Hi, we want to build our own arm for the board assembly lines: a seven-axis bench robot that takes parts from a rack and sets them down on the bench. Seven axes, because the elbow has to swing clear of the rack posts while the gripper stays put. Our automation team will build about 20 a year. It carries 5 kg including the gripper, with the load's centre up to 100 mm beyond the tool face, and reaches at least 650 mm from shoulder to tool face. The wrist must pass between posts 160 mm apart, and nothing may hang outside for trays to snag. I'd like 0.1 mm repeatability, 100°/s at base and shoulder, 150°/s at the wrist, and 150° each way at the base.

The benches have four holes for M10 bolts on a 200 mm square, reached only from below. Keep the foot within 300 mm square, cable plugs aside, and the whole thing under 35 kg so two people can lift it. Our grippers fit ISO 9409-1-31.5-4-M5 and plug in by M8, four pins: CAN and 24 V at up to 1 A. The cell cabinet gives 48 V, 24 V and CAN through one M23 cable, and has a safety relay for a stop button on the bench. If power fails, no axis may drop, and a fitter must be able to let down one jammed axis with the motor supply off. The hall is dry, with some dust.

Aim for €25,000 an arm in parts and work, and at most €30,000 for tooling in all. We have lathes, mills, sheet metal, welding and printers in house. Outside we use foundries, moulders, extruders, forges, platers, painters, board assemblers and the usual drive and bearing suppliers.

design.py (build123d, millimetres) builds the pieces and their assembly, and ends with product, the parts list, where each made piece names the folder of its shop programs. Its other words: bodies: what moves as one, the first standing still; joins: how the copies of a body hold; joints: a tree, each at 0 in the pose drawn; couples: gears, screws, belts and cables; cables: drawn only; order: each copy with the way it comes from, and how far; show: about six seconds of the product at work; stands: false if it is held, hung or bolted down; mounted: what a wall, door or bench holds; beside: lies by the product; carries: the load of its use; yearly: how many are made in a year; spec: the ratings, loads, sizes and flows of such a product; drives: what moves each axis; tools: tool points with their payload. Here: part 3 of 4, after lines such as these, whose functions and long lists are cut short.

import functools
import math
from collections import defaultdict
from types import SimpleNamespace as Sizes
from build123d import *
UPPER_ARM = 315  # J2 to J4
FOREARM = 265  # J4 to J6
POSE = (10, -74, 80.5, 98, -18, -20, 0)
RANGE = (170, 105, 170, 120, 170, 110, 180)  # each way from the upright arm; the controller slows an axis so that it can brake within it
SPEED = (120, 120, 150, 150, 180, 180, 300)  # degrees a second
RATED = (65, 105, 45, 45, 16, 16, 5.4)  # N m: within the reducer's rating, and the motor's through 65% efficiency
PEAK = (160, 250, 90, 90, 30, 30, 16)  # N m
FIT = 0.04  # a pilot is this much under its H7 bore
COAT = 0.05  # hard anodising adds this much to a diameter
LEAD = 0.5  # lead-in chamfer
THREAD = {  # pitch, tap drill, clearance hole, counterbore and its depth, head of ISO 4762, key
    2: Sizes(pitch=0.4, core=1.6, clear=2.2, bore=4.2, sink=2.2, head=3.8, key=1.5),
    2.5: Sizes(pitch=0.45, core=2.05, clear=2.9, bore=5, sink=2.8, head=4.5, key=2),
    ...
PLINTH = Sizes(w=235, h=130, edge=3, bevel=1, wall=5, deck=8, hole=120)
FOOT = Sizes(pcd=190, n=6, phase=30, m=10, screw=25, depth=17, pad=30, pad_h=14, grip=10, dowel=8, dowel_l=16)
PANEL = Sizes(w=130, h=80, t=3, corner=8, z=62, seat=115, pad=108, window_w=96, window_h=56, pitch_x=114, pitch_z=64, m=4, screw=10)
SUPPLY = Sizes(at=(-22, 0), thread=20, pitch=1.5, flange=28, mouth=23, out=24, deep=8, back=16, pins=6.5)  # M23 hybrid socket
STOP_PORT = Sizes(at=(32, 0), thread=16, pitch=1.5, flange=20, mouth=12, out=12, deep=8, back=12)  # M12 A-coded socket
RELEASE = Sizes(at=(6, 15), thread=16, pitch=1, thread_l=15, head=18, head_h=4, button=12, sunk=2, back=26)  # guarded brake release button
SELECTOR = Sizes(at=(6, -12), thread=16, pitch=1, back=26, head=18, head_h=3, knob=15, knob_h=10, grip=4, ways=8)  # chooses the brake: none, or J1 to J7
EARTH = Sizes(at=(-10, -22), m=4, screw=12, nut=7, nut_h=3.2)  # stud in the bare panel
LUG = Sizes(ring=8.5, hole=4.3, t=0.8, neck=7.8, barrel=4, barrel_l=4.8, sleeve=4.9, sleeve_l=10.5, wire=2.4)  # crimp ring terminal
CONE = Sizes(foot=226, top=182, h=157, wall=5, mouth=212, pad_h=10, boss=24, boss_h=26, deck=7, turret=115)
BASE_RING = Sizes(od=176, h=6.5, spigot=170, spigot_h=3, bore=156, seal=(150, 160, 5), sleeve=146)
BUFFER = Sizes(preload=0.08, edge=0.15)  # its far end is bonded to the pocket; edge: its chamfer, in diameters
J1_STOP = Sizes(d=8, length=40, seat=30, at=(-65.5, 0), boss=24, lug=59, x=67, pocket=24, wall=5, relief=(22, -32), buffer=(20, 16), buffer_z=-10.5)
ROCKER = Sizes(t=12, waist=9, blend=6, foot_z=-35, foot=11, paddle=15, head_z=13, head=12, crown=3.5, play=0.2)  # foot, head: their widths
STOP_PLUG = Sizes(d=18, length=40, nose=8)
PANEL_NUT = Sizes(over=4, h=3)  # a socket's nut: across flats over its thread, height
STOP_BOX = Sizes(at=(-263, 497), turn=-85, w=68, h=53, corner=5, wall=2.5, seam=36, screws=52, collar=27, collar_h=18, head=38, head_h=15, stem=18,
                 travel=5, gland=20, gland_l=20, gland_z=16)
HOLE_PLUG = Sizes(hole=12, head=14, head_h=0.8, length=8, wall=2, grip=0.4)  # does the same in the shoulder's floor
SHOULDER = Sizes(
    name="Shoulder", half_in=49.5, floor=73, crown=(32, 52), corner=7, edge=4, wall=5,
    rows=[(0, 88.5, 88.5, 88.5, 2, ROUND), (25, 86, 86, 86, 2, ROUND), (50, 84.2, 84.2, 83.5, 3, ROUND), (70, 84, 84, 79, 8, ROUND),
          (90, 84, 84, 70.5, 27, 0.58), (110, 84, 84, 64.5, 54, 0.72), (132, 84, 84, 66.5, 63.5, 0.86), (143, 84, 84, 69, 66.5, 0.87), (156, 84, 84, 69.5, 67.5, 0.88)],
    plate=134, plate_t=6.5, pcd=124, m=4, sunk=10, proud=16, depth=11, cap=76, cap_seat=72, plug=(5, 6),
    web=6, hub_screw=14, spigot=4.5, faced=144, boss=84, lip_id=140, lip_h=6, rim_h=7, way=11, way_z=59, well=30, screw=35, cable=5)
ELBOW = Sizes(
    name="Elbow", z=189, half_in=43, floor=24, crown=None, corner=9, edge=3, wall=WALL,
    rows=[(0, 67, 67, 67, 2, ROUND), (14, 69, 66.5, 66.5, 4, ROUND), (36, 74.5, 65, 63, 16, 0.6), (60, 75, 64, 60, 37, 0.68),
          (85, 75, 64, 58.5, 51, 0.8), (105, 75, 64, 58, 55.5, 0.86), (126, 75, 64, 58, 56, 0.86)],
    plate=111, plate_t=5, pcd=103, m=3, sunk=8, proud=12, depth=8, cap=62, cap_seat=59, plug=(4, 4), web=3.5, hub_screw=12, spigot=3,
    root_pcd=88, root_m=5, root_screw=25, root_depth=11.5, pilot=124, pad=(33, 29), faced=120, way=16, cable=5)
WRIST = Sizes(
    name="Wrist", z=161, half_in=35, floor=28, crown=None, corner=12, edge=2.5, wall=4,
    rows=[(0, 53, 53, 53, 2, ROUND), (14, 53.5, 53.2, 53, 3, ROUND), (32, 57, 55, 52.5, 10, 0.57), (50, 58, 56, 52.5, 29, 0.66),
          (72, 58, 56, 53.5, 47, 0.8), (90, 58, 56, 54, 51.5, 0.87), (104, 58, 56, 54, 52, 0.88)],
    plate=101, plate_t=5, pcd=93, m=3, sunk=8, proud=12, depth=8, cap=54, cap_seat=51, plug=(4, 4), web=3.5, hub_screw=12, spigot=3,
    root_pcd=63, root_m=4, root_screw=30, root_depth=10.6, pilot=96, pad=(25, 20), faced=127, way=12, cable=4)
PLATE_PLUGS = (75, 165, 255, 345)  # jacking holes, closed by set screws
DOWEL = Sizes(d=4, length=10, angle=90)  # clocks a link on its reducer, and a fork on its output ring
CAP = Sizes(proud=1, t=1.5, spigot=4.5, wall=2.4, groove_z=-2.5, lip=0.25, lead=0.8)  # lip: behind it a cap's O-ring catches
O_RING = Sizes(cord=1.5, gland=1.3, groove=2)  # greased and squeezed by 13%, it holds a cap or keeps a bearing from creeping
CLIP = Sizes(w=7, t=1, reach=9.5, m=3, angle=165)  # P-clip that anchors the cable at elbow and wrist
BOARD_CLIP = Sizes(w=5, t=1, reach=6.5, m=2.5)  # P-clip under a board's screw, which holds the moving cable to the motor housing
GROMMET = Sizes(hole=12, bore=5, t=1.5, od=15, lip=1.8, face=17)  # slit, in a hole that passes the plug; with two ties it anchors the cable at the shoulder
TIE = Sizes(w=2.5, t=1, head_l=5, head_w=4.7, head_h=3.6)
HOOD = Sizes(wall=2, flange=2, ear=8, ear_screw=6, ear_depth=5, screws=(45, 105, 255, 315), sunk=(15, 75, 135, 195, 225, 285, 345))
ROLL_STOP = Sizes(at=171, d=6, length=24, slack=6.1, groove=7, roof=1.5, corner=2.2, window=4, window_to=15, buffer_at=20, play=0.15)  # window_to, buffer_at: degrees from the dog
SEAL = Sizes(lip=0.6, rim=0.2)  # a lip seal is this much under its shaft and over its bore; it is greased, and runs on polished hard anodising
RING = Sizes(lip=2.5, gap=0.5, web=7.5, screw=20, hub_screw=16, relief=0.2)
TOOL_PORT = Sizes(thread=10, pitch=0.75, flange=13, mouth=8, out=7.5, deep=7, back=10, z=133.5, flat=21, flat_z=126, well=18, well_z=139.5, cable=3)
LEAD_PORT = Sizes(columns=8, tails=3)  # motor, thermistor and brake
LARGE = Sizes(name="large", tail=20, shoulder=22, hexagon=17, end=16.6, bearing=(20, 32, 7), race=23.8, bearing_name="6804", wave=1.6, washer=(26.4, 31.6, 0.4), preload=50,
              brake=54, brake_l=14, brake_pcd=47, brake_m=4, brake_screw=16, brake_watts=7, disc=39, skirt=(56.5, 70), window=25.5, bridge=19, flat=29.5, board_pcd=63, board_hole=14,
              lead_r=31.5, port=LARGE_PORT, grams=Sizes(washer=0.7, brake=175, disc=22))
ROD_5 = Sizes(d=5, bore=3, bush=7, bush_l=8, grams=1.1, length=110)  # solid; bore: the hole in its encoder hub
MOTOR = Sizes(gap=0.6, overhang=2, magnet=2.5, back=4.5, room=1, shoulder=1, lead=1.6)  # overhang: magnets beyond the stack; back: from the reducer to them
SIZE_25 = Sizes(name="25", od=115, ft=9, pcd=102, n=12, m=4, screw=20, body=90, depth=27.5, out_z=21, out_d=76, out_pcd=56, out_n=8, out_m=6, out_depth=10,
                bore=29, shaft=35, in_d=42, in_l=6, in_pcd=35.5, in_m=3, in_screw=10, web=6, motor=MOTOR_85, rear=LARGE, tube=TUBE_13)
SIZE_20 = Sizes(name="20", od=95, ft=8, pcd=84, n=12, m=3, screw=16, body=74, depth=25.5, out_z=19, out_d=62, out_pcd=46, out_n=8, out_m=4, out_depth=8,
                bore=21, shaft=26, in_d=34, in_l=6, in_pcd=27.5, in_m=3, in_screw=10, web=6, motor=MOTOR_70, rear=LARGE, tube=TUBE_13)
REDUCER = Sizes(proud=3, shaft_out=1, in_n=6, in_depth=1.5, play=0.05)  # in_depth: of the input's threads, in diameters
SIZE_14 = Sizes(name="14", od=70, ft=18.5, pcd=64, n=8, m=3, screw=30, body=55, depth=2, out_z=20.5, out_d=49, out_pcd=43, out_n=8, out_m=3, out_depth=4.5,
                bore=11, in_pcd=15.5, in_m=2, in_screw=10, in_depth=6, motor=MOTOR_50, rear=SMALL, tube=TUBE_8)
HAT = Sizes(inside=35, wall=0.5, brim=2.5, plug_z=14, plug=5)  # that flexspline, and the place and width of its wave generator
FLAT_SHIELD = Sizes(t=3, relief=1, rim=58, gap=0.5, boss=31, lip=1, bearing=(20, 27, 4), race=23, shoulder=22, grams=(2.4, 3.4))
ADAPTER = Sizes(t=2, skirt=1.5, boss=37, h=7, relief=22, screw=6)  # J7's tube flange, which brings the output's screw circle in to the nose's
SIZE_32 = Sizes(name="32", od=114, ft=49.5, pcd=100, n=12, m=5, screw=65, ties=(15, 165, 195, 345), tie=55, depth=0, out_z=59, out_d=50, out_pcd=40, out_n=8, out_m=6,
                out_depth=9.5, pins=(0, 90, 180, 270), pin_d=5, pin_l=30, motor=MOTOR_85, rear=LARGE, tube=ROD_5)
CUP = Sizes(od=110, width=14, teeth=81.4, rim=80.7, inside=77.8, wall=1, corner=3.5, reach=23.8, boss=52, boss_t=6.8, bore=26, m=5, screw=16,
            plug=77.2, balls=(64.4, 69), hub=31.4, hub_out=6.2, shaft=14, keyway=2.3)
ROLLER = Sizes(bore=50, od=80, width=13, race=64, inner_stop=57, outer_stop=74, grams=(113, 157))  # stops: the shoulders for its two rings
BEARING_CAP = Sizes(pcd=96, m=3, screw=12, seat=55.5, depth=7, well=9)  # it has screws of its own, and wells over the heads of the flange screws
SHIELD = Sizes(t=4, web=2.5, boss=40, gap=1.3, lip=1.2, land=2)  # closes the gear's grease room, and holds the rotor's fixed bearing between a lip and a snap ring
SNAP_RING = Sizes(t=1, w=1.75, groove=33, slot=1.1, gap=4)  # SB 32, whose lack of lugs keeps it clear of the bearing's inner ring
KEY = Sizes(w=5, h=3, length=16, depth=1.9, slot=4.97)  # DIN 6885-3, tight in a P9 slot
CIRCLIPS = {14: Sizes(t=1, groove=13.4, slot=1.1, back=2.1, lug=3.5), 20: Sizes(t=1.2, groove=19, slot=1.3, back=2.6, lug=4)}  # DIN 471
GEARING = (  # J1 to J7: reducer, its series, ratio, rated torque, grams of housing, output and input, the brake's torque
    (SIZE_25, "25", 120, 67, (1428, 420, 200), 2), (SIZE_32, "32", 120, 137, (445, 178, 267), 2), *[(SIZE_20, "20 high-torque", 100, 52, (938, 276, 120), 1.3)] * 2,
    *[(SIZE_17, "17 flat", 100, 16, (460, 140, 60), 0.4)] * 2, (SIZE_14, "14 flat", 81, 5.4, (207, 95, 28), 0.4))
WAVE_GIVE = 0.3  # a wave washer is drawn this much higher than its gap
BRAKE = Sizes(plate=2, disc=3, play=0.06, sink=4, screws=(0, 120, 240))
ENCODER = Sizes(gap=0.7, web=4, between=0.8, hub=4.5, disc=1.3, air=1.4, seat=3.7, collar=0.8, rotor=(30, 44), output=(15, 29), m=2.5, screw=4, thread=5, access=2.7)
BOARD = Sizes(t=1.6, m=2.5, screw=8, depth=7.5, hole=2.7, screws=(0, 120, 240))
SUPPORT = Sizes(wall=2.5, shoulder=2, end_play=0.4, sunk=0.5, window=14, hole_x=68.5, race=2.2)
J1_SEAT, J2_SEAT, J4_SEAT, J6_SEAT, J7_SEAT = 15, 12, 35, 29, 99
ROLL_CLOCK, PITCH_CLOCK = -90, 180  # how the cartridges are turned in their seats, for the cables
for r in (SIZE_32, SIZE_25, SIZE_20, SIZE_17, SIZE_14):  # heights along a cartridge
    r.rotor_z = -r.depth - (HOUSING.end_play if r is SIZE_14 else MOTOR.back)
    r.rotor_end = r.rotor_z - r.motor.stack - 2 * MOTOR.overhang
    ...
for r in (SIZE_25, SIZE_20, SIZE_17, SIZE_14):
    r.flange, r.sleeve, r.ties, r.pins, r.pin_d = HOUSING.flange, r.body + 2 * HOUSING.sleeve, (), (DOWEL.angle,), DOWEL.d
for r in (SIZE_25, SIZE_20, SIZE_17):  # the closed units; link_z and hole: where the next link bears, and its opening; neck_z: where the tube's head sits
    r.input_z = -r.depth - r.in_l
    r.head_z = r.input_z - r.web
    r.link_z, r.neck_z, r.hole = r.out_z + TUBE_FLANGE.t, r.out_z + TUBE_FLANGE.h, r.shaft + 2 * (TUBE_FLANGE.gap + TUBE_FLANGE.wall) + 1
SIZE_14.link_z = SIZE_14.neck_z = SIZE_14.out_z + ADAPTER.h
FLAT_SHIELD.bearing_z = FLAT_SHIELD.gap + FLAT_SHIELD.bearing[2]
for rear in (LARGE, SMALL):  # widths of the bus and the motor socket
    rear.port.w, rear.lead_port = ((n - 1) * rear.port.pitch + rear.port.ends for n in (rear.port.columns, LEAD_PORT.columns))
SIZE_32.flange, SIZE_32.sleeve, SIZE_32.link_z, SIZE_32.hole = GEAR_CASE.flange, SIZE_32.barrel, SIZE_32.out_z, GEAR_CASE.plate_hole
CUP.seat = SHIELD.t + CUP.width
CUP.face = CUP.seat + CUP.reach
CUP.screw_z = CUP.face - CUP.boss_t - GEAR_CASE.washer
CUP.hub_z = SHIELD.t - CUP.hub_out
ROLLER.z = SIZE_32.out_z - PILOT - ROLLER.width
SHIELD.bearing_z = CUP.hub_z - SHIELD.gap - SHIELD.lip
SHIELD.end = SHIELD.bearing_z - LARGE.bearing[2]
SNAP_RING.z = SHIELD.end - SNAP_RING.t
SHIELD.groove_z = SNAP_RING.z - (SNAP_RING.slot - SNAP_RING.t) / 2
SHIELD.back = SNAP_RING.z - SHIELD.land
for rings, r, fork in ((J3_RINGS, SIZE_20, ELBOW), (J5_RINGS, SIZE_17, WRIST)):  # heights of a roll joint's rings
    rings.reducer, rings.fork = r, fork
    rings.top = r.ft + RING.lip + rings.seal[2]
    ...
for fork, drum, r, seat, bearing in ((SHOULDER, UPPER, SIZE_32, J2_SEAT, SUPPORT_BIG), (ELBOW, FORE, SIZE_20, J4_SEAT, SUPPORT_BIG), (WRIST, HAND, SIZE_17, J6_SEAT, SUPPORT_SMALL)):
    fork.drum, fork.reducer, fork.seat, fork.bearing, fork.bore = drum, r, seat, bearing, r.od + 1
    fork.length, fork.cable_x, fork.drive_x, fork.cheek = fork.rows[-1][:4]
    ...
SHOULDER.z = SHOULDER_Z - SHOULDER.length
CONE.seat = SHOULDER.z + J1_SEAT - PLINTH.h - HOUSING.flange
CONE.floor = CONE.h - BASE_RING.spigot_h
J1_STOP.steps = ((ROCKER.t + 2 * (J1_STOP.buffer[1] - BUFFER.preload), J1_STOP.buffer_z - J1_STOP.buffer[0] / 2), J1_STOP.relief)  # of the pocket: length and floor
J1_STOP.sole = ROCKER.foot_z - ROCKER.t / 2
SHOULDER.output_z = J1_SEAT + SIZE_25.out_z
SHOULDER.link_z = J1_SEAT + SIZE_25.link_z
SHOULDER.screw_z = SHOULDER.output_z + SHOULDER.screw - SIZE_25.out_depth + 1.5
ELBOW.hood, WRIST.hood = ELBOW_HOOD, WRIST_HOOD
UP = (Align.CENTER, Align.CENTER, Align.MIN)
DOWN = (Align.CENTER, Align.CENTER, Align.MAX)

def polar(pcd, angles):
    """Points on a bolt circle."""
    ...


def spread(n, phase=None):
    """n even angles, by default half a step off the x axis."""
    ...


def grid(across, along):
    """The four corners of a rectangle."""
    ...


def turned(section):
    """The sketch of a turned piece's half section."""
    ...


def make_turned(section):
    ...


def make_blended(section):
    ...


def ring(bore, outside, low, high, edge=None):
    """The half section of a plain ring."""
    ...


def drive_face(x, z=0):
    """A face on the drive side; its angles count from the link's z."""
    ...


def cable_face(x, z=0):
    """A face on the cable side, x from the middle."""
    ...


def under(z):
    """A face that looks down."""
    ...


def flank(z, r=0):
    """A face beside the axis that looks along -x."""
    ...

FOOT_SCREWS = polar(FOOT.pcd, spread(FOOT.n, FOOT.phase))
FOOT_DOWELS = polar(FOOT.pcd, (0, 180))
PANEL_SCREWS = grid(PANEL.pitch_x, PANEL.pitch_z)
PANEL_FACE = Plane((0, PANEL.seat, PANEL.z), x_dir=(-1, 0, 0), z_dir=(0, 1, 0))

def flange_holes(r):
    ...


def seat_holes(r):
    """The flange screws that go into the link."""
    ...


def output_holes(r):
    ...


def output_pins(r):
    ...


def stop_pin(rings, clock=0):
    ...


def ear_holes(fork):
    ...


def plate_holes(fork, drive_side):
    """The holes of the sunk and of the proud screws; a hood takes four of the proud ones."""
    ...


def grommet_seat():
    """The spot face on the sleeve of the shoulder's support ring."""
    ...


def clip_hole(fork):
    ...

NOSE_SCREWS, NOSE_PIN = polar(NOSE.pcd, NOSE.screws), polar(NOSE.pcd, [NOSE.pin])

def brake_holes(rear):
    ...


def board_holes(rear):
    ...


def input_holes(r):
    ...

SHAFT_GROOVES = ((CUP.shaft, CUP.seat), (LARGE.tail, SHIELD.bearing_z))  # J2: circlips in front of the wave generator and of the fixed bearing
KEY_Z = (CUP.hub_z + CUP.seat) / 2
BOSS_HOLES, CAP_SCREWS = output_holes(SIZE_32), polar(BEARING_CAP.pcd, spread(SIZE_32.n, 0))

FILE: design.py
def make_flexspline():
    c, outside, floor = CUP, CUP.inside + 2 * CUP.wall, CUP.face - LEAD
    with BuildPart() as cup:
        revolve(turned([(c.inside, SHIELD.t), (c.rim, SHIELD.t), (c.rim, c.seat), (outside, c.seat + c.wall), (outside, floor, c.corner), (c.boss, floor), (c.boss, c.face),
                        (c.bore, c.face), (c.bore, c.face - c.boss_t), (c.boss, c.face - c.boss_t), (c.boss, floor - c.wall), (c.inside, floor - c.wall, c.corner - LEAD)]), Axis.Z)
        with Locations(*BOSS_HOLES):
            Hole(THREAD[c.m].clear / 2)
        with Locations(*output_pins(SIZE_32)):
            Hole(SIZE_32.pin_d / 2)
    return cup.part


def make_wave_generator():
    c, back = CUP, SHIELD.t + 0.3
    with BuildPart() as plug:
        revolve(turned([(c.shaft, c.hub_z, 0.3), (c.hub, c.hub_z, 0.3), (c.hub, back), (c.plug, back), (c.plug, c.seat, LEAD), (c.shaft, c.seat)]), Axis.Z)
        revolve(turned(ring(*c.balls, back, back + c.width / 4)), Axis.Z, mode=Mode.SUBTRACT)  # between the races of its thin bearing
        Box(c.shaft / 2 + c.keyway, KEY.w, 2 * c.seat, align=(Align.MAX, Align.CENTER, Align.CENTER), mode=Mode.SUBTRACT)
    return plug.part


def make_key():
    with BuildPart() as key:
        with BuildSketch():
            SlotOverall(KEY.length, KEY.w, rotation=90)
        extrude(amount=KEY.h)
    return key.part


def make_circlip(d):
    size = CIRCLIPS[d]
    eyes = polar(size.groove + size.lug, (-16, 16))
    with BuildPart() as clip:
        with BuildSketch():
            with Locations((-size.back / 4, 0)):
                Circle(size.groove / 2 + 0.75 * size.back)
            Rectangle(d, 2 * eyes[1][1], align=(Align.MIN, Align.CENTER), mode=Mode.SUBTRACT)
            with Locations(*eyes):
                Circle(0.55 * size.lug)
                Circle(size.lug / 4, mode=Mode.SUBTRACT)
            Circle(size.groove / 2, mode=Mode.SUBTRACT)
        extrude(amount=size.t)
    return clip.part


def make_snap_ring():
    size = SNAP_RING
    with BuildPart() as clip:
        with BuildSketch():
            Circle(size.groove / 2)
            Circle(size.groove / 2 - size.w, mode=Mode.SUBTRACT)
            Rectangle(size.groove, size.gap, align=(Align.MIN, Align.CENTER), mode=Mode.SUBTRACT)
        extrude(amount=size.t)
    return clip.part


def stator_slots(motor):
    with BuildSketch() as slots:
        with PolarLocations(motor.gap_d / 2 + 1.5, motor.slots):
            Rectangle((motor.od - motor.gap_d) / 2 - motor.rim - 2.5, motor.gap_d / 11, align=(Align.MIN, Align.CENTER))
    return slots.sketch


def make_stator_stack(motor):
    with BuildPart() as stack:
        revolve(turned(ring(motor.gap_d, motor.od, 0, motor.stack, 0.3)), Axis.Z)
        extrude(stator_slots(motor), motor.stack, mode=Mode.SUBTRACT)
    return stack.part


def make_stator_windings(motor):
    with BuildPart() as windings:
        extrude(stator_slots(motor), motor.stack)
        for low in (-motor.winding, motor.stack):
            revolve(turned(ring(motor.gap_d + 1, motor.od - 2 * motor.rim, low, low + motor.winding, 0.6)), Axis.Z)
    return windings.part


def make_rotor(motor):
    outside, length = motor.gap_d - 2 * MOTOR.gap, motor.stack + 2 * MOTOR.overhang
    with BuildPart() as rotor:
        revolve(turned(ring(motor.bore, outside, 0, length, 0.3)), Axis.Z)
        with PolarLocations(outside / 2, motor.poles):  # gaps between the magnets
            Box(2 * MOTOR.magnet, 0.8, length, align=UP, mode=Mode.SUBTRACT)
    return rotor.part


def make_bearing_ring(bore, outside, width):
    return make_turned(ring(bore, outside, 0, width, 0.3))


def make_support_race(bearing, outer):
    bore, outside, width = bearing
    middle = bore + 2 * SUPPORT.race
    return make_bearing_ring(middle + 2 * REDUCER.play, outside, width) if outer else make_bearing_ring(bore, middle, width)


def make_bush(tube):
    return make_turned(ring(tube.d, tube.bush, 0, tube.bush_l, 0.2))


def make_wave_washer(rear):
    bore, outside, t = rear.washer
    rise = (rear.wave + WAVE_GIVE - t) / 2
    rims = [Edge.make_spline([(x, y, rise + rise * math.cos(math.radians(3 * a))) for a in spread(36, 0) for x, y in polar(d, [a])], periodic=True) for d in (bore, outside)]
    with BuildPart() as washer:
        extrude(Face.make_surface_from_curves(*rims), amount=t, dir=(0, 0, 1))
    return washer.part


def make_brake(rear):
    """Coil, springs and plates of a hollow holding brake; it hangs below z = 0."""
    bore, room, disc, screw = rear.tail + 2, rear.disc + 2 * REDUCER.play, BRAKE.plate - rear.brake_l, THREAD[rear.brake_m]
    with BuildPart() as brake:
        revolve(turned([(bore, 0), (rear.brake, 0, 0.3), (rear.brake, -rear.brake_l, 0.3), (bore, -rear.brake_l), (bore, disc - REDUCER.play), (room, disc - REDUCER.play),
                        (room, disc + BRAKE.disc + REDUCER.play), (bore, disc + BRAKE.disc + REDUCER.play)]), Axis.Z)
        with Locations(*brake_holes(rear)):
            Hole(screw.clear / 2)
        with BuildSketch(Plane.XY.offset(-rear.brake_l)), PolarLocations((rear.brake_pcd + screw.bore) / 2, len(BRAKE.screws)):  # notches for the heads
            SlotCenterToCenter(screw.bore, screw.bore)
        extrude(amount=BRAKE.sink, mode=Mode.SUBTRACT)
    return brake.part


def make_brake_disc(rear):
    with BuildPart() as disc:
        with BuildSketch(Plane.XY.offset(BRAKE.plate - rear.brake_l)):
            Circle(rear.disc / 2)
            RegularPolygon((rear.hexagon + BRAKE.play) / 2, 6, major_radius=False, mode=Mode.SUBTRACT)
        extrude(amount=BRAKE.disc)
    return disc.part


def make_encoder_disc(bore, outside):
    return make_turned(ring(bore, outside, 0, ENCODER.disc))


def mated_pair(port, w):
    """The housings of a socket and its plug, which comes from +z, with a latch at each end."""
    with BuildPart() as pair:
        Box(port.h, w, port.mated, align=UP)
        with Locations((0, 0, port.mated)), Locations(*grid(port.h, w)):
            Box(0.6 * port.h, port.ends / 2, port.mated / 3, align=DOWN, mode=Mode.SUBTRACT)
    return pair.part


def make_bus_port(port):
    """Lies on the board, with its mouth at x = 0; the tails of both rows are drawn as one strip"""
    with BuildPart() as socket:
        with Locations(drive_face(-port.mated, port.h / 2)):
            add(mated_pair(port, port.w))
        with Locations((-port.mated, 0)):
            Box(port.tails, port.w - port.ends + port.pin, port.pin, align=(Align.MAX, Align.CENTER, Align.MIN))
    return socket.part


def make_motor_port(rear):
    port = rear.port
    with BuildPart() as socket:
        add(mated_pair(port, rear.lead_port))
        with GridLocations(port.pitch, port.pitch, 2, LEAD_PORT.columns):
            Cylinder(port.pin / 2, LEAD_PORT.tails, align=DOWN)
    return socket.part


def make_lip_seal(shaft, bore, width):
    """Its lip looks up, toward the dust."""
    web, lip = shaft + 0.4 * (bore - shaft), shaft - SEAL.lip
    return make_turned([(bore + SEAL.rim, width), (bore + SEAL.rim, 0, LEAD), (web, 0), (lip, 0.6 * width), (lip, 0.7 * width), (web - 1, 0.75 * width), (web, 0.3 * width),
                        (bore - 3, 0.3 * width), (bore - 3, width)])


def make_stop_buffer(d, length):
    return make_turned([(0, -length / 2), (d, -length / 2, BUFFER.edge * d), (d, length / 2, BUFFER.edge * d), (0, length / 2)])


def make_hole_plug():
    plug, inside = HOLE_PLUG, HOLE_PLUG.hole - 2 * HOLE_PLUG.wall
    return make_turned([(0, 0), (inside, 0), (inside, -plug.length), (plug.hole + plug.grip, -plug.length, LEAD), (plug.hole + plug.grip, 0), (plug.head, 0),
                        (plug.head, plug.head_h, LEAD), (0, plug.head_h)])


def make_o_ring(seat):
    """Drawn stretched in its groove."""
    with BuildPart() as o_ring:
        Torus((seat - O_RING.gland) / 2, O_RING.cord / 2)
    return o_ring.part


def make_grommet():
    g = GROMMET
    with BuildPart() as grommet:
        with Locations((0, 0, g.lip / 2), (0, 0, -g.t - g.lip / 2)):
            Cylinder(g.od / 2, g.lip)
        fillet(grommet.edges(), 0.4 * g.lip)
        Cylinder(g.hole / 2, g.t, align=DOWN)
        Hole(g.bore / 2)
        fillet(grommet.edges().filter_by(GeomType.CIRCLE).filter_by(lambda e: e.radius < g.bore / 2 + 0.01), 0.2 * g.lip)
    return grommet.part


def make_tie(cable):
    r, t = cable / 2, TIE.t
    with BuildPart() as tie:
        with Locations((-r - t / 2, 0, -r - TIE.head_h / 2)):
            Box(TIE.head_l, TIE.head_w, TIE.head_h)
            fillet(tie.edges().filter_by(Axis.Z), TIE.head_l / 5)
            fillet(tie.faces().sort_by(Axis.Z)[0].edges(), t / 3)
            Box(2 * t, TIE.w + 0.6, TIE.head_h, mode=Mode.SUBTRACT)  # the slot, and in it the tail, cut flush
            Box(t, TIE.w, TIE.head_h)
        with BuildSketch(Plane.XZ):
            for size, mode in ((r + t, Mode.ADD), (r, Mode.SUBTRACT)):
                Circle(size, mode=mode)
                Rectangle(size, size, align=(Align.MAX, Align.MAX), mode=mode)
        extrude(amount=TIE.w / 2, both=True)
    return tie.part


def clip_eye(size, cable):
    """The middle of a P-clip's loop, from its screw hole."""
    return 0, -size.reach, size.t - cable / 2


def make_clip(size, cable):
    with BuildPart() as clip:
        Cylinder(size.w / 2, 2 * size.t, align=UP)
        Box(size.w, size.reach, 2 * size.t, align=(Align.CENTER, Align.MAX, Align.MIN))
        with Locations(clip_eye(size, cable)):
            Cylinder(cable / 2 + size.t, size.w, rotation=(0, 90, 0))
            Cylinder(cable / 2, size.w, rotation=(0, 90, 0), mode=Mode.SUBTRACT)
        Hole(THREAD[size.m].clear / 2)
    return clip.part

def make_lug():
    with BuildPart() as lug:
        with BuildSketch():
            Circle(LUG.ring / 2)
            Rectangle(LUG.neck - 0.2, 0.85 * LUG.barrel, align=(Align.MIN, Align.CENTER))
            Circle(LUG.hole / 2, mode=Mode.SUBTRACT)
        extrude(amount=LUG.t)
        with BuildSketch(Plane.YZ.offset(LUG.neck - LUG.t)), Locations((0, LUG.barrel / 2)):
            Circle(LUG.barrel / 2)
            Circle(LUG.wire / 2, mode=Mode.SUBTRACT)
        extrude(amount=LUG.barrel_l)
    return lug.part


def make_lug_sleeve():
    with BuildPart() as sleeve:
        with BuildSketch(Plane.YZ.offset(LUG.neck)), Locations((0, LUG.barrel / 2)):
            Circle(LUG.sleeve / 2)
            Circle(LUG.barrel / 2 + 0.03, mode=Mode.SUBTRACT)
        extrude(amount=LUG.sleeve_l)
    return sleeve.part


def make_nut(m, flats, h):
    with BuildPart() as nut:
        with BuildSketch():
            RegularPolygon(flats / 2, 6, major_radius=False)
            Circle(m / 2, mode=Mode.SUBTRACT)
        extrude(amount=h)
    return nut.part


def make_socket(socket):
    """A round panel socket; z = 0 on the panel's face."""
    mouth, floor = socket.mouth - 3 * (socket is SUPPLY), socket.out - socket.deep
    with BuildPart() as shell:
        revolve(turned([(0, -socket.back), (socket.thread, -socket.back, LEAD), (socket.thread, 0), (socket.flange, 0), (socket.flange, 3, LEAD), (mouth + 3, 3),
                        (mouth + 3, socket.out, LEAD), (mouth, socket.out), (mouth, floor), (0, floor)]), Axis.Z)
        if socket is SUPPLY:
            for circle, n, d in ((socket.pins - 1, 3, 2), (2 * socket.pins, 9, 1)):  # power and earth inside, the rest round them
                with Locations((0, 0, floor)), Locations(*polar(circle, spread(n, 0))):
                    Cylinder(d / 2, socket.deep - 2, align=UP)
        if socket is TOOL_PORT:
            with Locations(*[(side * (socket.flange + mouth + 3.4) / 2, 0, 0) for side in (1, -1)]):  # spanner flats
                Box(socket.flange, socket.flange, 3, align=UP, mode=Mode.SUBTRACT)
    return shell.part


def make_release_button():
    b = RELEASE
    return make_turned([(0, -b.back), (b.button, -b.back), (b.button, -b.thread_l), (b.thread, -b.thread_l, LEAD), (b.thread, 0), (b.head, 0), (b.head, b.head_h, LEAD),
                        (b.button, b.head_h), (b.button, b.head_h - b.sunk), (0, b.head_h - b.sunk)])


def make_axis_selector():
    s = SELECTOR
    with BuildPart() as switch:
        revolve(turned([(0, -s.back), (s.thread, -s.back, LEAD), (s.thread, 0), (s.head, 0), (s.head, s.head_h, LEAD), (0, s.head_h)]), Axis.Z)
        with BuildSketch():  # the knob points at a tick
            Polygon((-s.knob / 2, -s.grip / 2), (s.grip, -s.grip / 2), (s.knob / 2, 0), (s.grip, s.grip / 2), (-s.knob / 2, s.grip / 2), align=None)
        extrude(amount=s.knob_h)
    return switch.part


def make_socket_nut(socket):
    return make_nut(socket.thread, socket.thread + PANEL_NUT.over, PANEL_NUT.h)


def make_stop_plug():
    plug = STOP_PLUG
    return make_turned([(0, -plug.nose + 1), (STOP_PORT.mouth, -plug.nose + 1, LEAD), (STOP_PORT.mouth, 0), (plug.d, 0, LEAD), (plug.d, 0.7 * plug.length), (plug.d / 2, plug.length), (0, plug.length)])


def make_stop_box():
    box = STOP_BOX
    with BuildPart() as case:
        Box(box.w, box.w, box.h, align=UP)
        fillet(case.edges().filter_by(Axis.Z), box.corner)
        fillet(case.edges().group_by(Axis.Z)[-1], 2)
        with BuildSketch(Plane.XY.offset(box.seam)):  # seam of the lid
            Rectangle(box.w, box.w)
            RectangleRounded(box.w - 1, box.w - 1, box.corner, mode=Mode.SUBTRACT)
        extrude(amount=0.6, mode=Mode.SUBTRACT)
        with Locations((0, 0, box.h)), Locations(*grid(box.screws, box.screws)):  # wells of the lid's screws
            Cylinder(3.5, 6, align=DOWN, mode=Mode.SUBTRACT)
        with Locations(Plane.XZ.offset(box.w / 2)), Locations((0, box.gland_z)):
            Cylinder(box.gland / 2, box.gland_l, align=UP)
    return case.part


def make_stop_collar():
    box = STOP_BOX
    return make_turned([(0, 0), (box.collar + 3, 0), (box.collar + 3, 3), (box.collar, 5), (box.collar, box.collar_h - box.travel, 1), (box.stem, box.collar_h - box.travel), (box.stem, 2), (0, 2)])


def make_stop_head():
    box, low = STOP_BOX, STOP_BOX.collar_h
    return make_blended([(0, 2 + box.travel), (box.stem - 0.2, 2 + box.travel), (box.stem - 0.2, low), (box.head, low, 1.5), (box.head, low + box.head_h - 3, 8), (box.head / 3, low + box.head_h), (0, low + box.head_h)])


# ================================================================ where everything goes, and in which order
PLACES, BODIES, PIECES = defaultdict(list), defaultdict(list), {}
JOINS, JOINTS, COUPLES, DRIVES, CARTRIDGES = [], [], [], [], {}
LINKS = ("base", "shoulder", "upper arm", "elbow", "forearm", "wrist", "hand", "tool")
FRAMES = [Location()]
for rise, angle, pitch in zip((SHOULDER.z, SHOULDER.length, ELBOW.z, UPPER_ARM - ELBOW.z, WRIST.z, FOREARM - WRIST.z, 0), POSE, (0, 1, 0, 1, 0, 1, 0)):
    FRAMES.append(FRAMES[-1] * Pos(0, 0, rise) * (Rot(angle, 0, 0) if pitch else Rot(0, 0, angle)))
MOVING = (*[SHOULDER.cable] * 2, *[ELBOW.cable] * 2, *[WRIST.cable] * 2, TOOL_PORT.cable)  # the cable that moves with each joint
FLIP = Rot(180, 0, 0)
IVORY = "#e4e2d6 paint"
CAST, BAR, STEEL = "aluminium A356", "aluminium 6061-T6", "alloy steel 42CrMo4"


def point(frame, *at):
    return [round(v, 3) for v in (frame * Pos(*at)).position]


def heading(frame, *way):
    return [round(v, 6) for v in ((frame * Pos(*way)).position - frame.position).normalized()]


def fit(piece, body, *places):
    """Notes where copies of a piece go and which body carries them, and gives their names."""
    first = len(PLACES[piece]) + 1
    PLACES[piece] += places
    names = [f"{piece}-{first + k}" for k in range(len(places))]
    BODIES[body] += names
    return names


def made(piece, material, finish):
    PIECES[piece] = {"folder": piece.lower().replace(" ", "_"), "material": material, "finish": finish}
    return piece


def bought(piece, name, material=None, finish=None, grams=None, **more):
    PIECES[piece] = {key: value for key, value in dict(bought=name, material=material, finish=finish, grams=grams, **more).items() if value}
    return piece


def female(m, points, start, end):
    return [{"male": False, "d": m, "pitch": THREAD[m].pitch, "from": [round(x, 3), round(y, 3), start], "to": [round(x, 3), round(y, 3), end]} for x, y in points]


def put(copies, frame, way, travel):
    """A step of the order: the copies come from the +z (way = 1) or -z side of the frame."""
    return {"put": copies, "from": heading(frame, 0, 0, way), "travel": travel}


def group(name, steps, frame, way, travel):
    """Built aside, and then put in."""
    return [{"group": name, "steps": steps}, put(["@" + name], frame, way, travel)]


def screws(m, length, body, frame, z, points, way=1, kind="ISO4762", finish="blackened steel"):
    """A step that drives screws, whose heads bear at z and face +z (way = 1) or -z."""
    piece = bought({"ISO4762": "Screw", "ISO7380": "Button screw", "ISO4026": "Set screw"}[kind] + f" M{m}x{length}", f"{kind} M{m}x{length}", finish=finish)
    return put(fit(piece, body, *[frame * Pos(x, y, z) * (Location() if way > 0 else FLIP) for x, y in points]), frame, way, length + 2)


def join(first, second, how):
    JOINS.extend([a, b, how] for a in first for b in second)


def ball_bearing(unit, z):
    """The inner and the outer ring of a rotor's sealed bearing."""
    name, at = unit.r.rear.bearing_name, unit.at * Pos(0, 0, z)
    return [fit(bought(f"Bearing {name} {part} ring", f"BEARING {name}"), body, at) for part, body in (("inner", unit.spins), ("outer", unit.body))]


def cable_tube(unit, material, finish, pins=()):
    """The steps that put the tube in with its flange. A dowel is pressed in first, while the flange lies on the anvil."""
    tube = fit(made(f"Cable tube {unit.r.name}", BAR, "aluminium"), unit.far, unit.far_at)
    flange = fit(made(f"Tube flange {unit.r.name}", material, finish), unit.far, unit.far_at * Pos(0, 0, unit.r.out_z))
    join(tube, flange, "glue")
    pressed = [dowels(DOWEL.d, DOWEL.length, flange, unit.far, unit.far_at, unit.r.link_z, pins)] if pins else []
    return group(f"{unit.axis} tube", [{"put": flange}, *pressed, put(tube, unit.at, 1, unit.long + 10)], unit.at, 1, unit.long + 10)


def hollow_gear(unit, shaft, rotor, stator):
    """A closed unit with its motor. Gives its input and output, the steps up to the rear bearing, and those of the cable tube."""
    r, series, ratio, torque, grams, _ = GEARING[unit.k]
    at, far_at, kit = unit.at, unit.far_at, f"strain wave reducer, hollow unit {series}, {ratio} to 1, {torque} N m, bore {r.bore}"
    shell = fit(bought(f"Reducer {series} housing", kit, "alloy steel", "grey steel", grams[0]), unit.body, at)
    out = fit(bought(f"Reducer {series} output", kit, "bearing steel", "bright steel", grams[1], threads=female(r.out_m, output_holes(r), r.out_z, r.out_z - r.out_depth)), unit.far, far_at)
    threads = female(r.in_m, input_holes(r), r.input_z, r.input_z + REDUCER.in_depth * r.in_m)
    into = fit(bought(f"Reducer {series} input", kit, "alloy steel", "bright steel", grams[2], threads=threads), unit.spins, at)
    steps = [{"put": shell + out + into}, dowels(DOWEL.d, DOWEL.length, out, unit.far, far_at, r.out_z, output_pins(r)), *group(f"{unit.spins} shaft", rotor, at, -1, 10),
             screws(r.in_m, r.in_screw, unit.spins, at, r.head_z, input_holes(r), -1), *stator]
    return into + out, steps, cable_tube(unit, BAR, "aluminium")


def flat_gear(unit, shaft, rotor, stator):
    """The same for J7's open unit."""
    (r, series, ratio, torque, grams, _), s = GEARING[unit.k], FLAT_SHIELD
    at, far_at, kit = unit.at, unit.far_at, f"strain wave reducer SHD-14-80-2SH, open unit {series} with its output bearing, {ratio} to 1 at the circular spline, {torque} N m"
    shell = fit(bought(f"Reducer {series} housing", kit, "alloy steel", "grey steel", grams[0]), unit.body, at)
    out = fit(bought(f"Reducer {series} output", kit, "bearing steel", "bright steel", grams[1], threads=female(r.out_m, output_holes(r), r.out_z, r.out_z - r.out_depth)), unit.far, far_at)
    into = fit(bought(f"Reducer {series} input", kit, "alloy steel", "bright steel", grams[2]), unit.spins, at)
    shield, kit = fit(made("End shield 14", BAR, "aluminium"), unit.body, at), "thin section ball bearing 6704, {} x {} x {}, sealed".format(*s.bearing)
    fast, still = (fit(bought(f"Bearing 6704 {part} ring", kit, "bearing steel", "ground steel", mass), body, at * Pos(0, 0, s.gap))
                   for part, body, mass in zip(("inner", "outer"), (unit.spins, unit.body), s.grams))
    join(fast, shaft, "press")
    join(still, shield, "press")
    rotor += [*group("end shield 14", [{"put": shield}, put(fast + still, at, -1, 10)], at, 1, 30), put(into, at, 1, 10),
              screws(r.in_m, r.in_screw, unit.spins, at, HAT.plug_z + HAT.plug, input_holes(r))]
    through = [*cable_tube(unit, STEEL, "blackened steel", NOSE_PIN), screws(r.out_m, ADAPTER.screw, unit.far, far_at, r.out_z + ADAPTER.t, output_holes(r))]
    return into + out, [{"put": shell + out}, *group(f"{unit.spins} shaft", rotor, at, -1, 30), *stator], through


def circlip(unit, shaft, d, z):
    size = CIRCLIPS[d]
    piece = bought(f"Circlip {d}", f"shaft circlip DIN 471 {d} x {size.t}, groove {size.groove} x {size.slot}", "spring steel", "blackened steel", round(d * d / 300, 1), flexible=True)
    copy = fit(piece, unit.spins, unit.at * Pos(0, 0, z))
    join(copy, shaft, "snap")
    return put(copy, unit.at, 1, 30)


def snap_ring(unit, shield):
    """The step that shuts J2's fixed bearing in, against the wave generator's thrust out of its cup."""
    size, bore = SNAP_RING, LARGE.bearing[1]
    piece = bought(f"Snap ring {bore}", f"bore snap ring SB {bore}, {size.w} x {size.t}, groove {size.groove} x {size.slot}", "spring steel", "blackened steel", 1.3, flexible=True)
    copy = fit(piece, unit.body, unit.at * Pos(0, 0, size.z))
    join(copy, shield, "snap")
    return put(copy, unit.at, -1, 10)


def cup_gear(unit, shaft, rotor, stator):
    """The same for J2, which is built from a cup set. Its motor is built aside, so that the shaft's tip stands on the anvil when the rear bearing is pressed on."""
    r, series, ratio, torque, grams, _ = GEARING[unit.k]
    at, far_at, kit = unit.at, unit.far_at, f"strain wave reducer, cup component set {series} with an Oldham hub, {ratio} to 1, {torque} N m"
    spline = fit(bought("Circular spline", kit, "ductile iron", "grey steel", grams[0]), unit.body, at)
    cup = fit(bought("Flexspline", kit, "alloy steel", "bright steel", grams[1]), unit.far, far_at)
    plug = fit(bought("Wave generator", kit, "bearing steel", "bright steel", grams[2]), unit.spins, at)
    kit = f"crossed roller bearing {ROLLER.bore} x {ROLLER.od} x {ROLLER.width}, split outer ring, sealed, 20.9 kN"
    inner = fit(bought("Roller bearing inner ring", kit, "bearing steel", "ground steel", ROLLER.grams[0]), unit.far, far_at * Pos(0, 0, ROLLER.z))
    outer = fit(bought("Roller bearing outer ring", kit, "bearing steel", "ground steel", ROLLER.grams[1]), unit.body, at * Pos(0, 0, ROLLER.z))
    case, cap, shield = (fit(made(name, BAR, "aluminium"), unit.body, at) for name in ("Gear housing", "Bearing cap", "End shield"))
    hub = fit(made("Output hub", STEEL, "steel"), unit.far, far_at)
    washer = fit(made("Boss washer", STEEL, "steel"), unit.far, far_at * Pos(0, 0, CUP.screw_z))
    rod = fit(bought("Encoder rod", f"ground shaft {ROD_5.d} d8 x {ROD_5.length}", "stainless steel", "ground steel", 17), unit.far, far_at * Pos(0, 0, r.tube_z))
    key = fit(bought("Key", f"parallel key DIN 6885 A {KEY.w} x {KEY.h} x {KEY.length}", "steel C45", "bright steel", 1.8), unit.spins, at * flank(KEY_Z, CUP.shaft / 2 - KEY.depth).location)
    fast, still = ball_bearing(unit, SHIELD.end)
    for first, second, how in ((inner, hub, "press"), (rod, hub, "glue"), (key, shaft, "press"), (fast, shaft, "press"), (still, shield, "press")):
        join(first, second, how)
    output = [{"put": hub}, put(inner + outer, at, 1, 20), put(rod, at, -1, 25),
              dowels(r.pin_d, r.pin_l, hub, unit.far, far_at, CUP.face - CUP.boss_t + r.pin_l / 2, output_pins(r), hardened=True)]
    rotor += [put(key, at * flank(0).location, 1, 10), *group("end shield", [{"put": shield}, put(fast + still, at, -1, 10), snap_ring(unit, shield)], at, 1, 40),
              circlip(unit, shaft, *SHAFT_GROOVES[1]), put(plug, at, 1, 25), circlip(unit, shaft, *SHAFT_GROOVES[0])]
    steps = [{"put": case}, *group("output hub", output, at, 1, unit.long), put(cap, at, 1, 10), screws(BEARING_CAP.m, BEARING_CAP.screw, unit.body, at, BEARING_CAP.seat, CAP_SCREWS),
             put(cup, at, -1, unit.long), put(washer, at, -1, unit.long), screws(CUP.m, CUP.screw, unit.far, far_at, CUP.screw_z, BOSS_HOLES, -1), put(spline, at, -1, unit.long),
             *group(f"{unit.axis} motor", rotor + stator, at, -1, unit.long), screws(r.m, r.tie, unit.body, at, r.ft, polar(r.pcd, r.ties))]
    return plug + cup, steps, []


def encoder(unit, what, hub, body, z, shaft, size):
    """The steps that set a disc with its hub on a shaft; the key comes in through the skirt's window."""
    name, grams = "magnetic nonius disc {1} x {0}, 32 pole pairs, absolute".format(*size), round((size[1] ** 2 - size[0] ** 2) / 210, 1)
    disc = fit(bought(f"{what} encoder disc", name, "steel with bonded ferrite", "dark grey steel", grams), body, unit.at * Pos(0, 0, unit.r.disc_z))
    hub = fit(made(hub, BAR, "aluminium"), body, unit.at * Pos(0, 0, z))
    join(disc, hub, "glue")
    m, long, side = ENCODER.m, ENCODER.screw, unit.at * flank(z - ENCODER.web / 2, shaft / 2).location
    screw = bought(f"Set screw M{m}x{long}", f"set screw with a nylon tip, M{m} x {long}", "stainless steel", "steel", 0.1,
                   threads=[{"male": True, "d": m, "pitch": THREAD[m].pitch, "from": [0, 0, 0], "to": [0, 0, -long]}])
    return [*group(f"{unit.axis} {what.lower()} encoder", [{"put": hub}, put(disc, unit.at, -1, 5)], unit.at, -1, 15), put(fit(screw, body, side * Pos(0, 0, long)), side, 1, long + 2)]


def board_clip(rear):
    """The clip lies on the board under the first screw, with its loop up and toward the axis."""
    return Pos(*board_holes(rear)[0], BOARD.t + 2 * BOARD_CLIP.t) * Rot(0, 0, 90) * FLIP


def drive_board(unit):
    rear, port, body, face, d = unit.r.rear, unit.r.rear.port, unit.body, unit.face, MOVING[unit.k]
    board = fit(made(f"Drive board {rear.name}", "FR4", "green"), body, face)
    kit = f"{port.series} board socket with its latching crimp plug, {port.pitch} mm pitch, {port.amps} A a contact"
    ports = [fit(bought(f"Bus {way} socket {rear.name}", f"{kit}, {2 * port.columns} ways, horizontal, surface mount, bus {way}", "pa66", "black plastic", port.grams), body,
                 face * Pos(port.mouth, side * port.y, BOARD.t))[0] for way, side in (("in", 1), ("out", -1))]
    lead = fit(bought(f"Motor socket {rear.name}", f"{kit}, {2 * LEAD_PORT.columns} ways, vertical", "pa66", "black plastic", port.grams), body, face * Pos(-rear.lead_r, 0, 0) * FLIP)
    clamp = fit(bought(f"Board clip {d}", f"P-clip for a {d} mm cable, {BOARD_CLIP.w} wide, M{BOARD.m}", "pa66", "white plastic", 0.2), body, face * board_clip(rear))
    join(ports + lead, board, "solder")
    return [*group(f"{unit.axis} board", [{"put": board}, put(ports, face, 1, 10), put(lead, face, -1, 10)], face, 1, 15),
            screws(BOARD.m, BOARD.screw, body, face, BOARD.t, board_holes(rear)[1:]),
            put(clamp, face, 1, 10), screws(BOARD.m, BOARD.screw, body, face, BOARD.t + 2 * BOARD_CLIP.t, board_holes(rear)[:1])]


def cartridge(k, case, output):
    """The steps that build the cartridge of axis k aside. case, output: (body, frame) of its two sides."""
    (r, _, ratio, *_, holds), (body, at), axis = GEARING[k], case, f"J{k + 1}"
    motor, rear, tube, spins, built = r.motor, r.rear, r.tube, f"{axis} rotor", r is SIZE_32
    unit = Sizes(k=k, r=r, axis=axis, body=body, at=at, far=output[0], far_at=output[1], spins=spins, long=r.out_z - r.board_z,
                 face=at * Pos(0, 0, r.board_z) * FLIP)  # the board's parts look to the rear
    CARTRIDGES[k] = unit

    kit = f"frameless torque motor {motor.od} x {motor.stack}, bore {motor.bore}, {motor.torque} N m, 48 V, {motor.watts} W"
    stack = fit(bought(f"Stator {motor.od} stack", kit, "laminated silicon steel", "steel", motor.grams[0]), body, at * Pos(0, 0, r.stack_end))
    windings = fit(bought(f"Stator {motor.od} windings", kit, "copper, potted", "copper", motor.grams[1]), body, at * Pos(0, 0, r.stack_end))
    rotor = fit(bought(f"Rotor {motor.od}", kit, "steel ring with neodymium magnets", "nickel", motor.grams[2]), spins, at * Pos(0, 0, r.rotor_end))
    housing = fit(made(f"Motor housing {r.name}", BAR, "aluminium"), body, at)
    shaft = fit(made(f"Rotor shaft {motor.od}" + " keyed" * built + " long" * (r is SIZE_14), STEEL, "steel"), spins, at * Pos(0, 0, r.rotor_z))
    bush = fit(bought(f"Bush {tube.d}", f"wrapped composite bush {tube.d} x {tube.bush} x {tube.bush_l}", "mild steel strip with sintered bronze and PTFE lining",
                      "tin-plated steel", tube.grams), spins, at * Pos(0, 0, r.ring_z))
    inner, outer = ball_bearing(unit, r.bearing_z - rear.bearing[2])
    washer = fit(bought(f"Wave washer {rear.bearing[1]}", "wave spring washer for bearing {0}, {2} x {1} x {3}, {4} N".format(rear.bearing_name, *rear.washer, rear.preload),
                        "spring steel", "bright steel", rear.grams.washer, flexible=True), body, at * Pos(0, 0, r.brake_z - WAVE_GIVE / 2))
    kit = f"spring-applied brake, hollow, {holds} N m, 24 V, {rear.brake_watts} W, {rear.brake} x {rear.brake_l}"
    name = f"Brake {rear.brake}" + " light" * (r is SIZE_20)  # weaker springs, so that a stop stays within that reducer's peak
    brake = fit(bought(name, kit, "mild steel S235", "zinc steel", rear.grams.brake), body, at * Pos(0, 0, r.brake_z))
    disc = fit(bought(f"{name} disc", kit, "steel disc with linings", "black linings", rear.grams.disc), spins, at * Pos(0, 0, r.brake_z))
    for first, second, how in ((stack, housing, "glue"), (rotor, shaft, "glue"), (bush, shaft, "press"), (inner, shaft, "press")):
        join(first, second, how)

    turning = [{"put": shaft}, put(rotor, at, 1 if built else -1, 60), put(bush, at, -1, 20)]
    stator = [*group(f"{axis} stator", [{"put": housing}, put(stack + windings, at, 1, unit.long)], at, -1, unit.long), put(inner + outer, at, -1, 40)]
    gears, front, through = (cup_gear if built else flat_gear if r is SIZE_14 else hollow_gear)(unit, shaft, turning, stator)
    way = heading(at, 0, 0, 1)
    JOINTS.append({"name": axis, "type": "hinge", "on": LINKS[k], "moves": LINKS[k + 1], "at": point(at, 0, 0, r.out_z), "axis": way, "range": [-RANGE[k] - POSE[k], RANGE[k] - POSE[k]]})
    JOINTS.append({"name": spins, "type": "hinge", "on": body, "moves": spins, "at": point(at, 0, 0, r.rotor_z), "axis": way})
    COUPLES.append({"follows": spins, "drive": axis, "ratio": -ratio if body == LINKS[k] and r is not SIZE_14 else ratio, "between": gears, "unit": True})
    DRIVES.append({"joint": axis, "by": stack + rotor, "rated": RATED[k], "peak": PEAK[k], "speed": SPEED[k], "brake": True})
    return [*front, put(washer, at, -1, 30), put(brake + disc, at, -1, 30),
            screws(rear.brake_m, rear.brake_screw, body, at, r.brake_z - rear.brake_l + BRAKE.sink, brake_holes(rear), -1),
            *encoder(unit, "Rotor", f"Rotor encoder hub {rear.name}", spins, r.ring_z, rear.end - FIT / 2, ENCODER.rotor), *through,
            *encoder(unit, "Output", f"Output encoder hub {tube.d}", unit.far, r.hub_z, tube.d - FIT - COAT * (not built), ENCODER.output), *drive_board(unit)]


def lip_seal(seal, holder, body, frame):
    name = "slim rotary lip seal {} x {} x {}, nbr".format(*seal)
    copy = fit(bought(f"Lip seal {seal[0]}", name, "rubber", "black rubber", round(seal[0] / 9)), body, frame)
    join(copy, holder, "press")
    return put(copy, frame, 1, 10)


def o_ring(seat, z, between, body, frame):
    """The step that rolls an O-ring into its groove."""
    bore = round(seat - 2 * O_RING.cord)
    copy = fit(bought(f"O-ring {bore}", f"ORING {bore}x{O_RING.cord}"), body, frame * Pos(0, 0, z))
    join(copy, between, "press")
    return put(copy, frame, -1, 10)


def capped(piece, sizes, holder, body, frame):
    """The steps that push a cap into its bore."""
    cap = fit(piece, body, frame)
    return group(f"{cap[0]} with its ring", [{"put": cap}, o_ring(sizes.cap_seat, CAP.groove_z, cap + holder, body, frame)], frame, 1, 10)


def dowels(d, length, holder, body, frame, z, points, hardened=False):
    hard = f"hardened dowel pin {d} m6 x {length}, steel, ISO 8734", "hardened steel, 60 HRC", "ground steel", round(d * d * length / 162, 1)
    piece = bought(f"Dowel {d}x{length}", *(hard if hardened else [f"ISO2338 {d}x{length}"]))
    copies = fit(piece, body, *[frame * Pos(x, y, z - length / 2) for x, y in points])
    join(copies, holder, "press")
    return put(copies, frame, 1, length)


def buffered(piece, name, size, holder, body, frame, places):
    """The steps that drop the steel piece of a stop into its pocket, and bond a buffer in on each side of it."""
    buffer = bought(name, "round buffer {} x {}, cast polyurethane, 60 Shore D".format(*size), "polyurethane", "black plastic", round(size[0] ** 2 * size[1] / 1100, 1))
    steel, buffers = fit(made(piece, STEEL, "steel"), body, frame), fit(buffer, body, *[frame * place * Rot(90, 0, 0) for place in places])
    join(buffers, holder, "glue")
    return [put(steel, frame, 1, 70), put(buffers, frame, 1, 50)]


def threaded(name, size, kit, grams):
    """A bought part with a thread that holds it; the M8 and M12 sockets have another for their plugs."""
    threads = [{"male": True, "d": size.thread, "pitch": size.pitch, "from": [0, 0, 0], "to": [0, 0, -(size.thread_l if size is RELEASE else size.back)]}]
    if size in (STOP_PORT, TOOL_PORT):
        threads.append({"male": False, "d": size.mouth, "pitch": 1, "from": [0, 0, size.out], "to": [0, 0, size.out - size.deep]})
    return bought(name, kit, "brass, nickel plated", "nickel", grams, threads=threads)


def panel_part(name, size, kit, grams):
    at, thread = PANEL_FACE.location * Pos(*size.at), {"male": False, "d": size.thread, "pitch": size.pitch, "from": [0, 0, 0], "to": [0, 0, PANEL_NUT.h]}
    nut = bought(name + " nut", f"lock nut M{size.thread} x {size.pitch}", "brass, nickel plated", "nickel", 4, threads=[thread])
    return [put(fit(threaded(name, size, kit, grams), "base", at * Pos(0, 0, PANEL.t)), at, 1, 30), put(fit(nut, "base", at * Pos(0, 0, -PANEL_NUT.h)), at, -1, 30)]


LUG_AT = PANEL_FACE.location * Pos(*EARTH.at, -EARTH.nut_h) * Rot(0, 180, 0)


def earth_stud():
    face, nut = PANEL_FACE.location, bought(f"Nut M{EARTH.m}", f"ISO4032 M{EARTH.m}")
    kit = f"crimp ring terminal M{EARTH.m}, blue, 1.5-2.5 mm2"
    lug = fit(bought("Earth terminal", kit, "copper, tinned", "tin", 0.74), "base", LUG_AT) + fit(bought("Earth terminal sleeve", kit, "pvc", "blue plastic", 0.09), "base", LUG_AT)
    first, second = (fit(nut, "base", LUG_AT * Pos(0, 0, z)) for z in (-EARTH.nut_h, LUG.t))
    return [screws(EARTH.m, EARTH.screw, "base", face, PANEL.t, [EARTH.at]), *(put(copies, face, -1, 15) for copies in (first, lug, second))]

def base():
    """Plinth, cone, J1 and the shoulder fork."""
    floor, top, seat, r, stop = FRAMES[0], Pos(0, 0, PLINTH.h + CONE.h), Pos(0, 0, SHOULDER.z + J1_SEAT), SIZE_25, J1_STOP
    plinth, cone = fit(made("Plinth", CAST, IVORY), "base", floor), fit(made("Base cone", CAST, IVORY), "base", Pos(0, 0, PLINTH.h))
    bright = fit(made("Base ring", BAR, "aluminium"), "base", top)
    fork, sleeve = fit(made("Shoulder fork", CAST, IVORY), "shoulder", FRAMES[1]), fit(made("Seal sleeve", BAR, "aluminium"), "shoulder", FRAMES[1])
    plug = fit(bought("Hole plug", f"rubber blanking plug for a {HOLE_PLUG.hole} mm hole, push-in", "rubber", "black rubber", 0.8), "shoulder", FRAMES[1] * Pos(0, 0, SHOULDER.floor))
    rocker = buffered("Stop rocker", "Stop buffer", stop.buffer, cone, "base", Pos(stop.x, 0, PLINTH.h + CONE.floor),
                      [Pos(0, side * (ROCKER.t + stop.buffer[1] - BUFFER.preload) / 2, stop.buffer_z) for side in (1, -1)])
    pin = dowels(stop.d, stop.length, fork, "shoulder", FRAMES[1] * under(SHOULDER.rim_h + 1).location, stop.length / 2 - stop.seat, [stop.at], hardened=True)
    for first, second, how in ((bright, cone, "glue"), (sleeve, fork, "glue"), (plug, fork, "press"), (rocker[0]["put"], cone, "rests")):  # the reducer's flange keeps the rocker in its socket
        join(first, second, how)
    panel = [{"put": fit(made("Connector panel", "aluminium 5052-H32", "aluminium"), "base", PANEL_FACE.location)},
             *panel_part("Supply socket", SUPPLY, "circular hybrid connector M23, panel, 12 pins, 48 V 30 A, earth, three 24 V rails, CAN and two stop channels", 70),
             *panel_part("Stop socket", STOP_PORT, "circular connector M12 A, 4 pins, panel, 4 A", 20),
             *panel_part("Release button", RELEASE, "momentary button with a guard rim, M16 barrel, 2 NO, 3 A", 16),
             *panel_part("Axis selector", SELECTOR, f"rotary selector switch with a resistor chain, M16 barrel, {SELECTOR.ways} positions, 30 V", 20), *earth_stud()]
    steps = [{"put": plinth}, dowels(FOOT.dowel, FOOT.dowel_l, plinth, "base", floor, PLINTH.h, FOOT_DOWELS), put(cone, floor, 1, 20),
             screws(FOOT.m, FOOT.screw, "base", floor, PLINTH.h - FOOT.grip, FOOT_SCREWS, -1), *rocker]
    return [{"group": "foot", "steps": steps}, {"put": ["@foot"]},
            *group("base ring", [{"put": bright}, lip_seal(BASE_RING.seal, bright, "base", top * Pos(0, 0, BASE_RING.h - BASE_RING.seal[2]))], floor, 1, 40),
            *group("J1", cartridge(0, ("base", seat), ("shoulder", FRAMES[1] * Pos(0, 0, J1_SEAT))), floor, 1, 110),
            screws(r.m, r.screw, "base", seat, r.ft, flange_holes(r)),
            *group("panel", panel, PANEL_FACE.location, 1, 35), screws(PANEL.m, PANEL.screw, "base", PANEL_FACE.location, PANEL.t, PANEL_SCREWS),
            *group("shoulder", [{"put": fork}, put(sleeve, floor, -1, 10), pin], floor, 1, 50),
            screws(r.out_m, SHOULDER.screw, "shoulder", FRAMES[1], SHOULDER.screw_z, output_holes(r)), put(plug, floor, 1, 10)]


ANCHORS = {}  # of each pitch joint: the frame whose z the cable follows, and where it is held from and to


def grommet(k, far, support):
    """The steps that anchor the cable in the shoulder's support ring."""
    at, half = far * grommet_seat().location, TIE.head_w / 2
    name = f"slit rubber grommet for a {GROMMET.hole} mm hole, {GROMMET.hole} x {GROMMET.bore}, {GROMMET.t} mm panel"
    rubber = fit(bought("Grommet", name, "rubber", "black rubber", 0.5, flexible=True), LINKS[k], at)
    join(rubber, support, "snap")
    ends = GROMMET.lip + half, -GROMMET.t - GROMMET.lip - half
    ties = fit(bought("Cable tie", f"cable tie {TIE.w} x 100, nylon, 80 N", "pa66", "white plastic", 0.3, flexible=True), LINKS[k], *[at * Pos(0, 0, z) * Rot(-90, 0, 0) for z in ends])
    ANCHORS[k] = at, ends
    return [put(rubber, at, -1, 15), {"put": ties, "in_place": "tied"}]


def clip(k, fork, far):
    """The steps that anchor the cable on the support ring of elbow or wrist."""
    at = far * Pos(*clip_hole(fork)[0])
    ANCHORS[k] = at * Pos(*clip_eye(CLIP, fork.cable)) * Rot(0, -90, 0), (CLIP.w / 2, -CLIP.w / 2)
    piece = bought(f"Cable clip {fork.cable}", f"P-clip for a {fork.cable} mm cable, {CLIP.w} wide, M{fork.m}", "pa66", "white plastic", 0.3)
    return [put(fit(piece, LINKS[k], at), far, 1, 15), screws(fork.m, fork.proud, LINKS[k], far, 2 * CLIP.t, clip_hole(fork))]


def pitch_joint(k, fork, name, roll):
    """A drum between two cheeks: support ring on the cable side, cartridge and drive plate on the other.

    roll: the steps that fill the drum's far end on the bench, while its cable can still be drawn through the empty drum."""
    r, body, arm, sunk = fork.reducer, LINKS[k], LINKS[k + 1], -THREAD[fork.m].sink
    seat, output = FRAMES[k + 1] * drive_face(fork.seat).location * Rot(0, 0, PITCH_CLOCK), FRAMES[k] * drive_face(fork.seat, fork.length).location
    near, far = FRAMES[k] * drive_face(fork.drive_x, fork.length).location, FRAMES[k] * cable_face(fork.cable_x, fork.length).location
    drum = fit(made(name, CAST, IVORY), arm, FRAMES[k + 1])
    kit, grams = "thin section bearing {} x {} x {}, radial, sealed".format(*fork.bearing), round(fork.bearing[0] / 2.8)
    outer = fit(bought(f"Support bearing {fork.bearing[0]} outer ring", kit, "bearing steel", "ground steel", grams), arm, FRAMES[k + 1] * drive_face(fork.bearing_x).location)
    inner = fit(bought(f"Support bearing {fork.bearing[0]} inner ring", kit, "bearing steel", "ground steel", grams), body, far * Pos(0, 0, -fork.ring_l))
    support = fit(made(f"{fork.name} support ring", BAR, IVORY), body, far)
    plate = fit(made(f"{fork.name} drive plate", BAR, IVORY), body, near * Pos(0, 0, -fork.plate_h))
    cap = made(f"{fork.name} cap", BAR, IVORY)
    join(outer, drum, "glue")  # it cures with the joint together, and so in line with the reducer
    sleeve = [{"put": support}, o_ring(fork.bearing[0], fork.groove_z, support + inner, body, far), *(grommet(k, far, support) if fork is SHOULDER else [])]
    steps = [*group(arm, [{"put": drum}, put(outer + inner, far, 1, 15), *roll], FRAMES[k + 1], 1, 2 * fork.cheek + 20), *group(f"{fork.name} support", sleeve, far, 1, fork.ring_l + 5),
             screws(fork.m, fork.sunk, body, far, sunk, plate_holes(fork, False)[0]),
             *group(f"J{k + 1}", cartridge(k, (arm, seat), (body, output)), near, 1, 150), screws(r.m, r.screw, arm, seat, r.ft, seat_holes(r)),
             put(plate, near, 1, 25), screws(r.out_m, fork.hub_screw, body, output, r.link_z + fork.web, output_holes(r)),
             screws(fork.m, fork.sunk, body, near, sunk, plate_holes(fork, True)[0]), screws(fork.m, fork.proud, body, near, 0, plate_holes(fork, True)[1]),
             screws(*fork.plug, body, near, -0.3, polar(fork.pcd, PLATE_PLUGS), kind="ISO4026"), *capped(cap, fork, plate, body, near)]
    proud = plate_holes(fork, False)[1]
    if fork is SHOULDER:
        return [*steps, *capped(cap, fork, support, body, far), screws(fork.m, fork.proud, body, far, 0, proud)]
    return [*steps, *clip(k, fork, far), put(fit(made(f"{fork.name} hood", "PA12", IVORY), body, far), far, 1, 25),
            *(screws(fork.m, length, body, far, HOOD.flange, holes, kind="ISO7380", finish="zinc steel") for length, holes in ((fork.proud, proud), (HOOD.ear_screw, ear_holes(fork))))]


def roll_frames(k, rings):
    return FRAMES[k] * Pos(0, 0, rings.seat) * Rot(0, 0, ROLL_CLOCK), FRAMES[k + 1] * Pos(0, 0, -rings.face)


def roll_joint(k, rings):
    """A cartridge in the end of a tube, with its bright ring and its stop pin."""
    r, body, (seat, output) = rings.reducer, LINKS[k], roll_frames(k, rings)
    bright = fit(made(f"J{k + 1} seal ring", BAR, "aluminium"), body, seat)
    return [*group(f"J{k + 1}", cartridge(k, (body, seat), (LINKS[k + 1], output)), seat, 1, 110),
            *group(f"J{k + 1} ring", [{"put": bright}, lip_seal(rings.seal, bright, body, seat * Pos(0, 0, r.ft + RING.lip))], seat, 1, 30),
            dowels(ROLL_STOP.d, ROLL_STOP.length, bright, body, seat, rings.pin_z + ROLL_STOP.length / 2, stop_pin(rings), hardened=True),
            screws(r.m, RING.screw, body, seat, r.ft + RING.lip, flange_holes(r))]
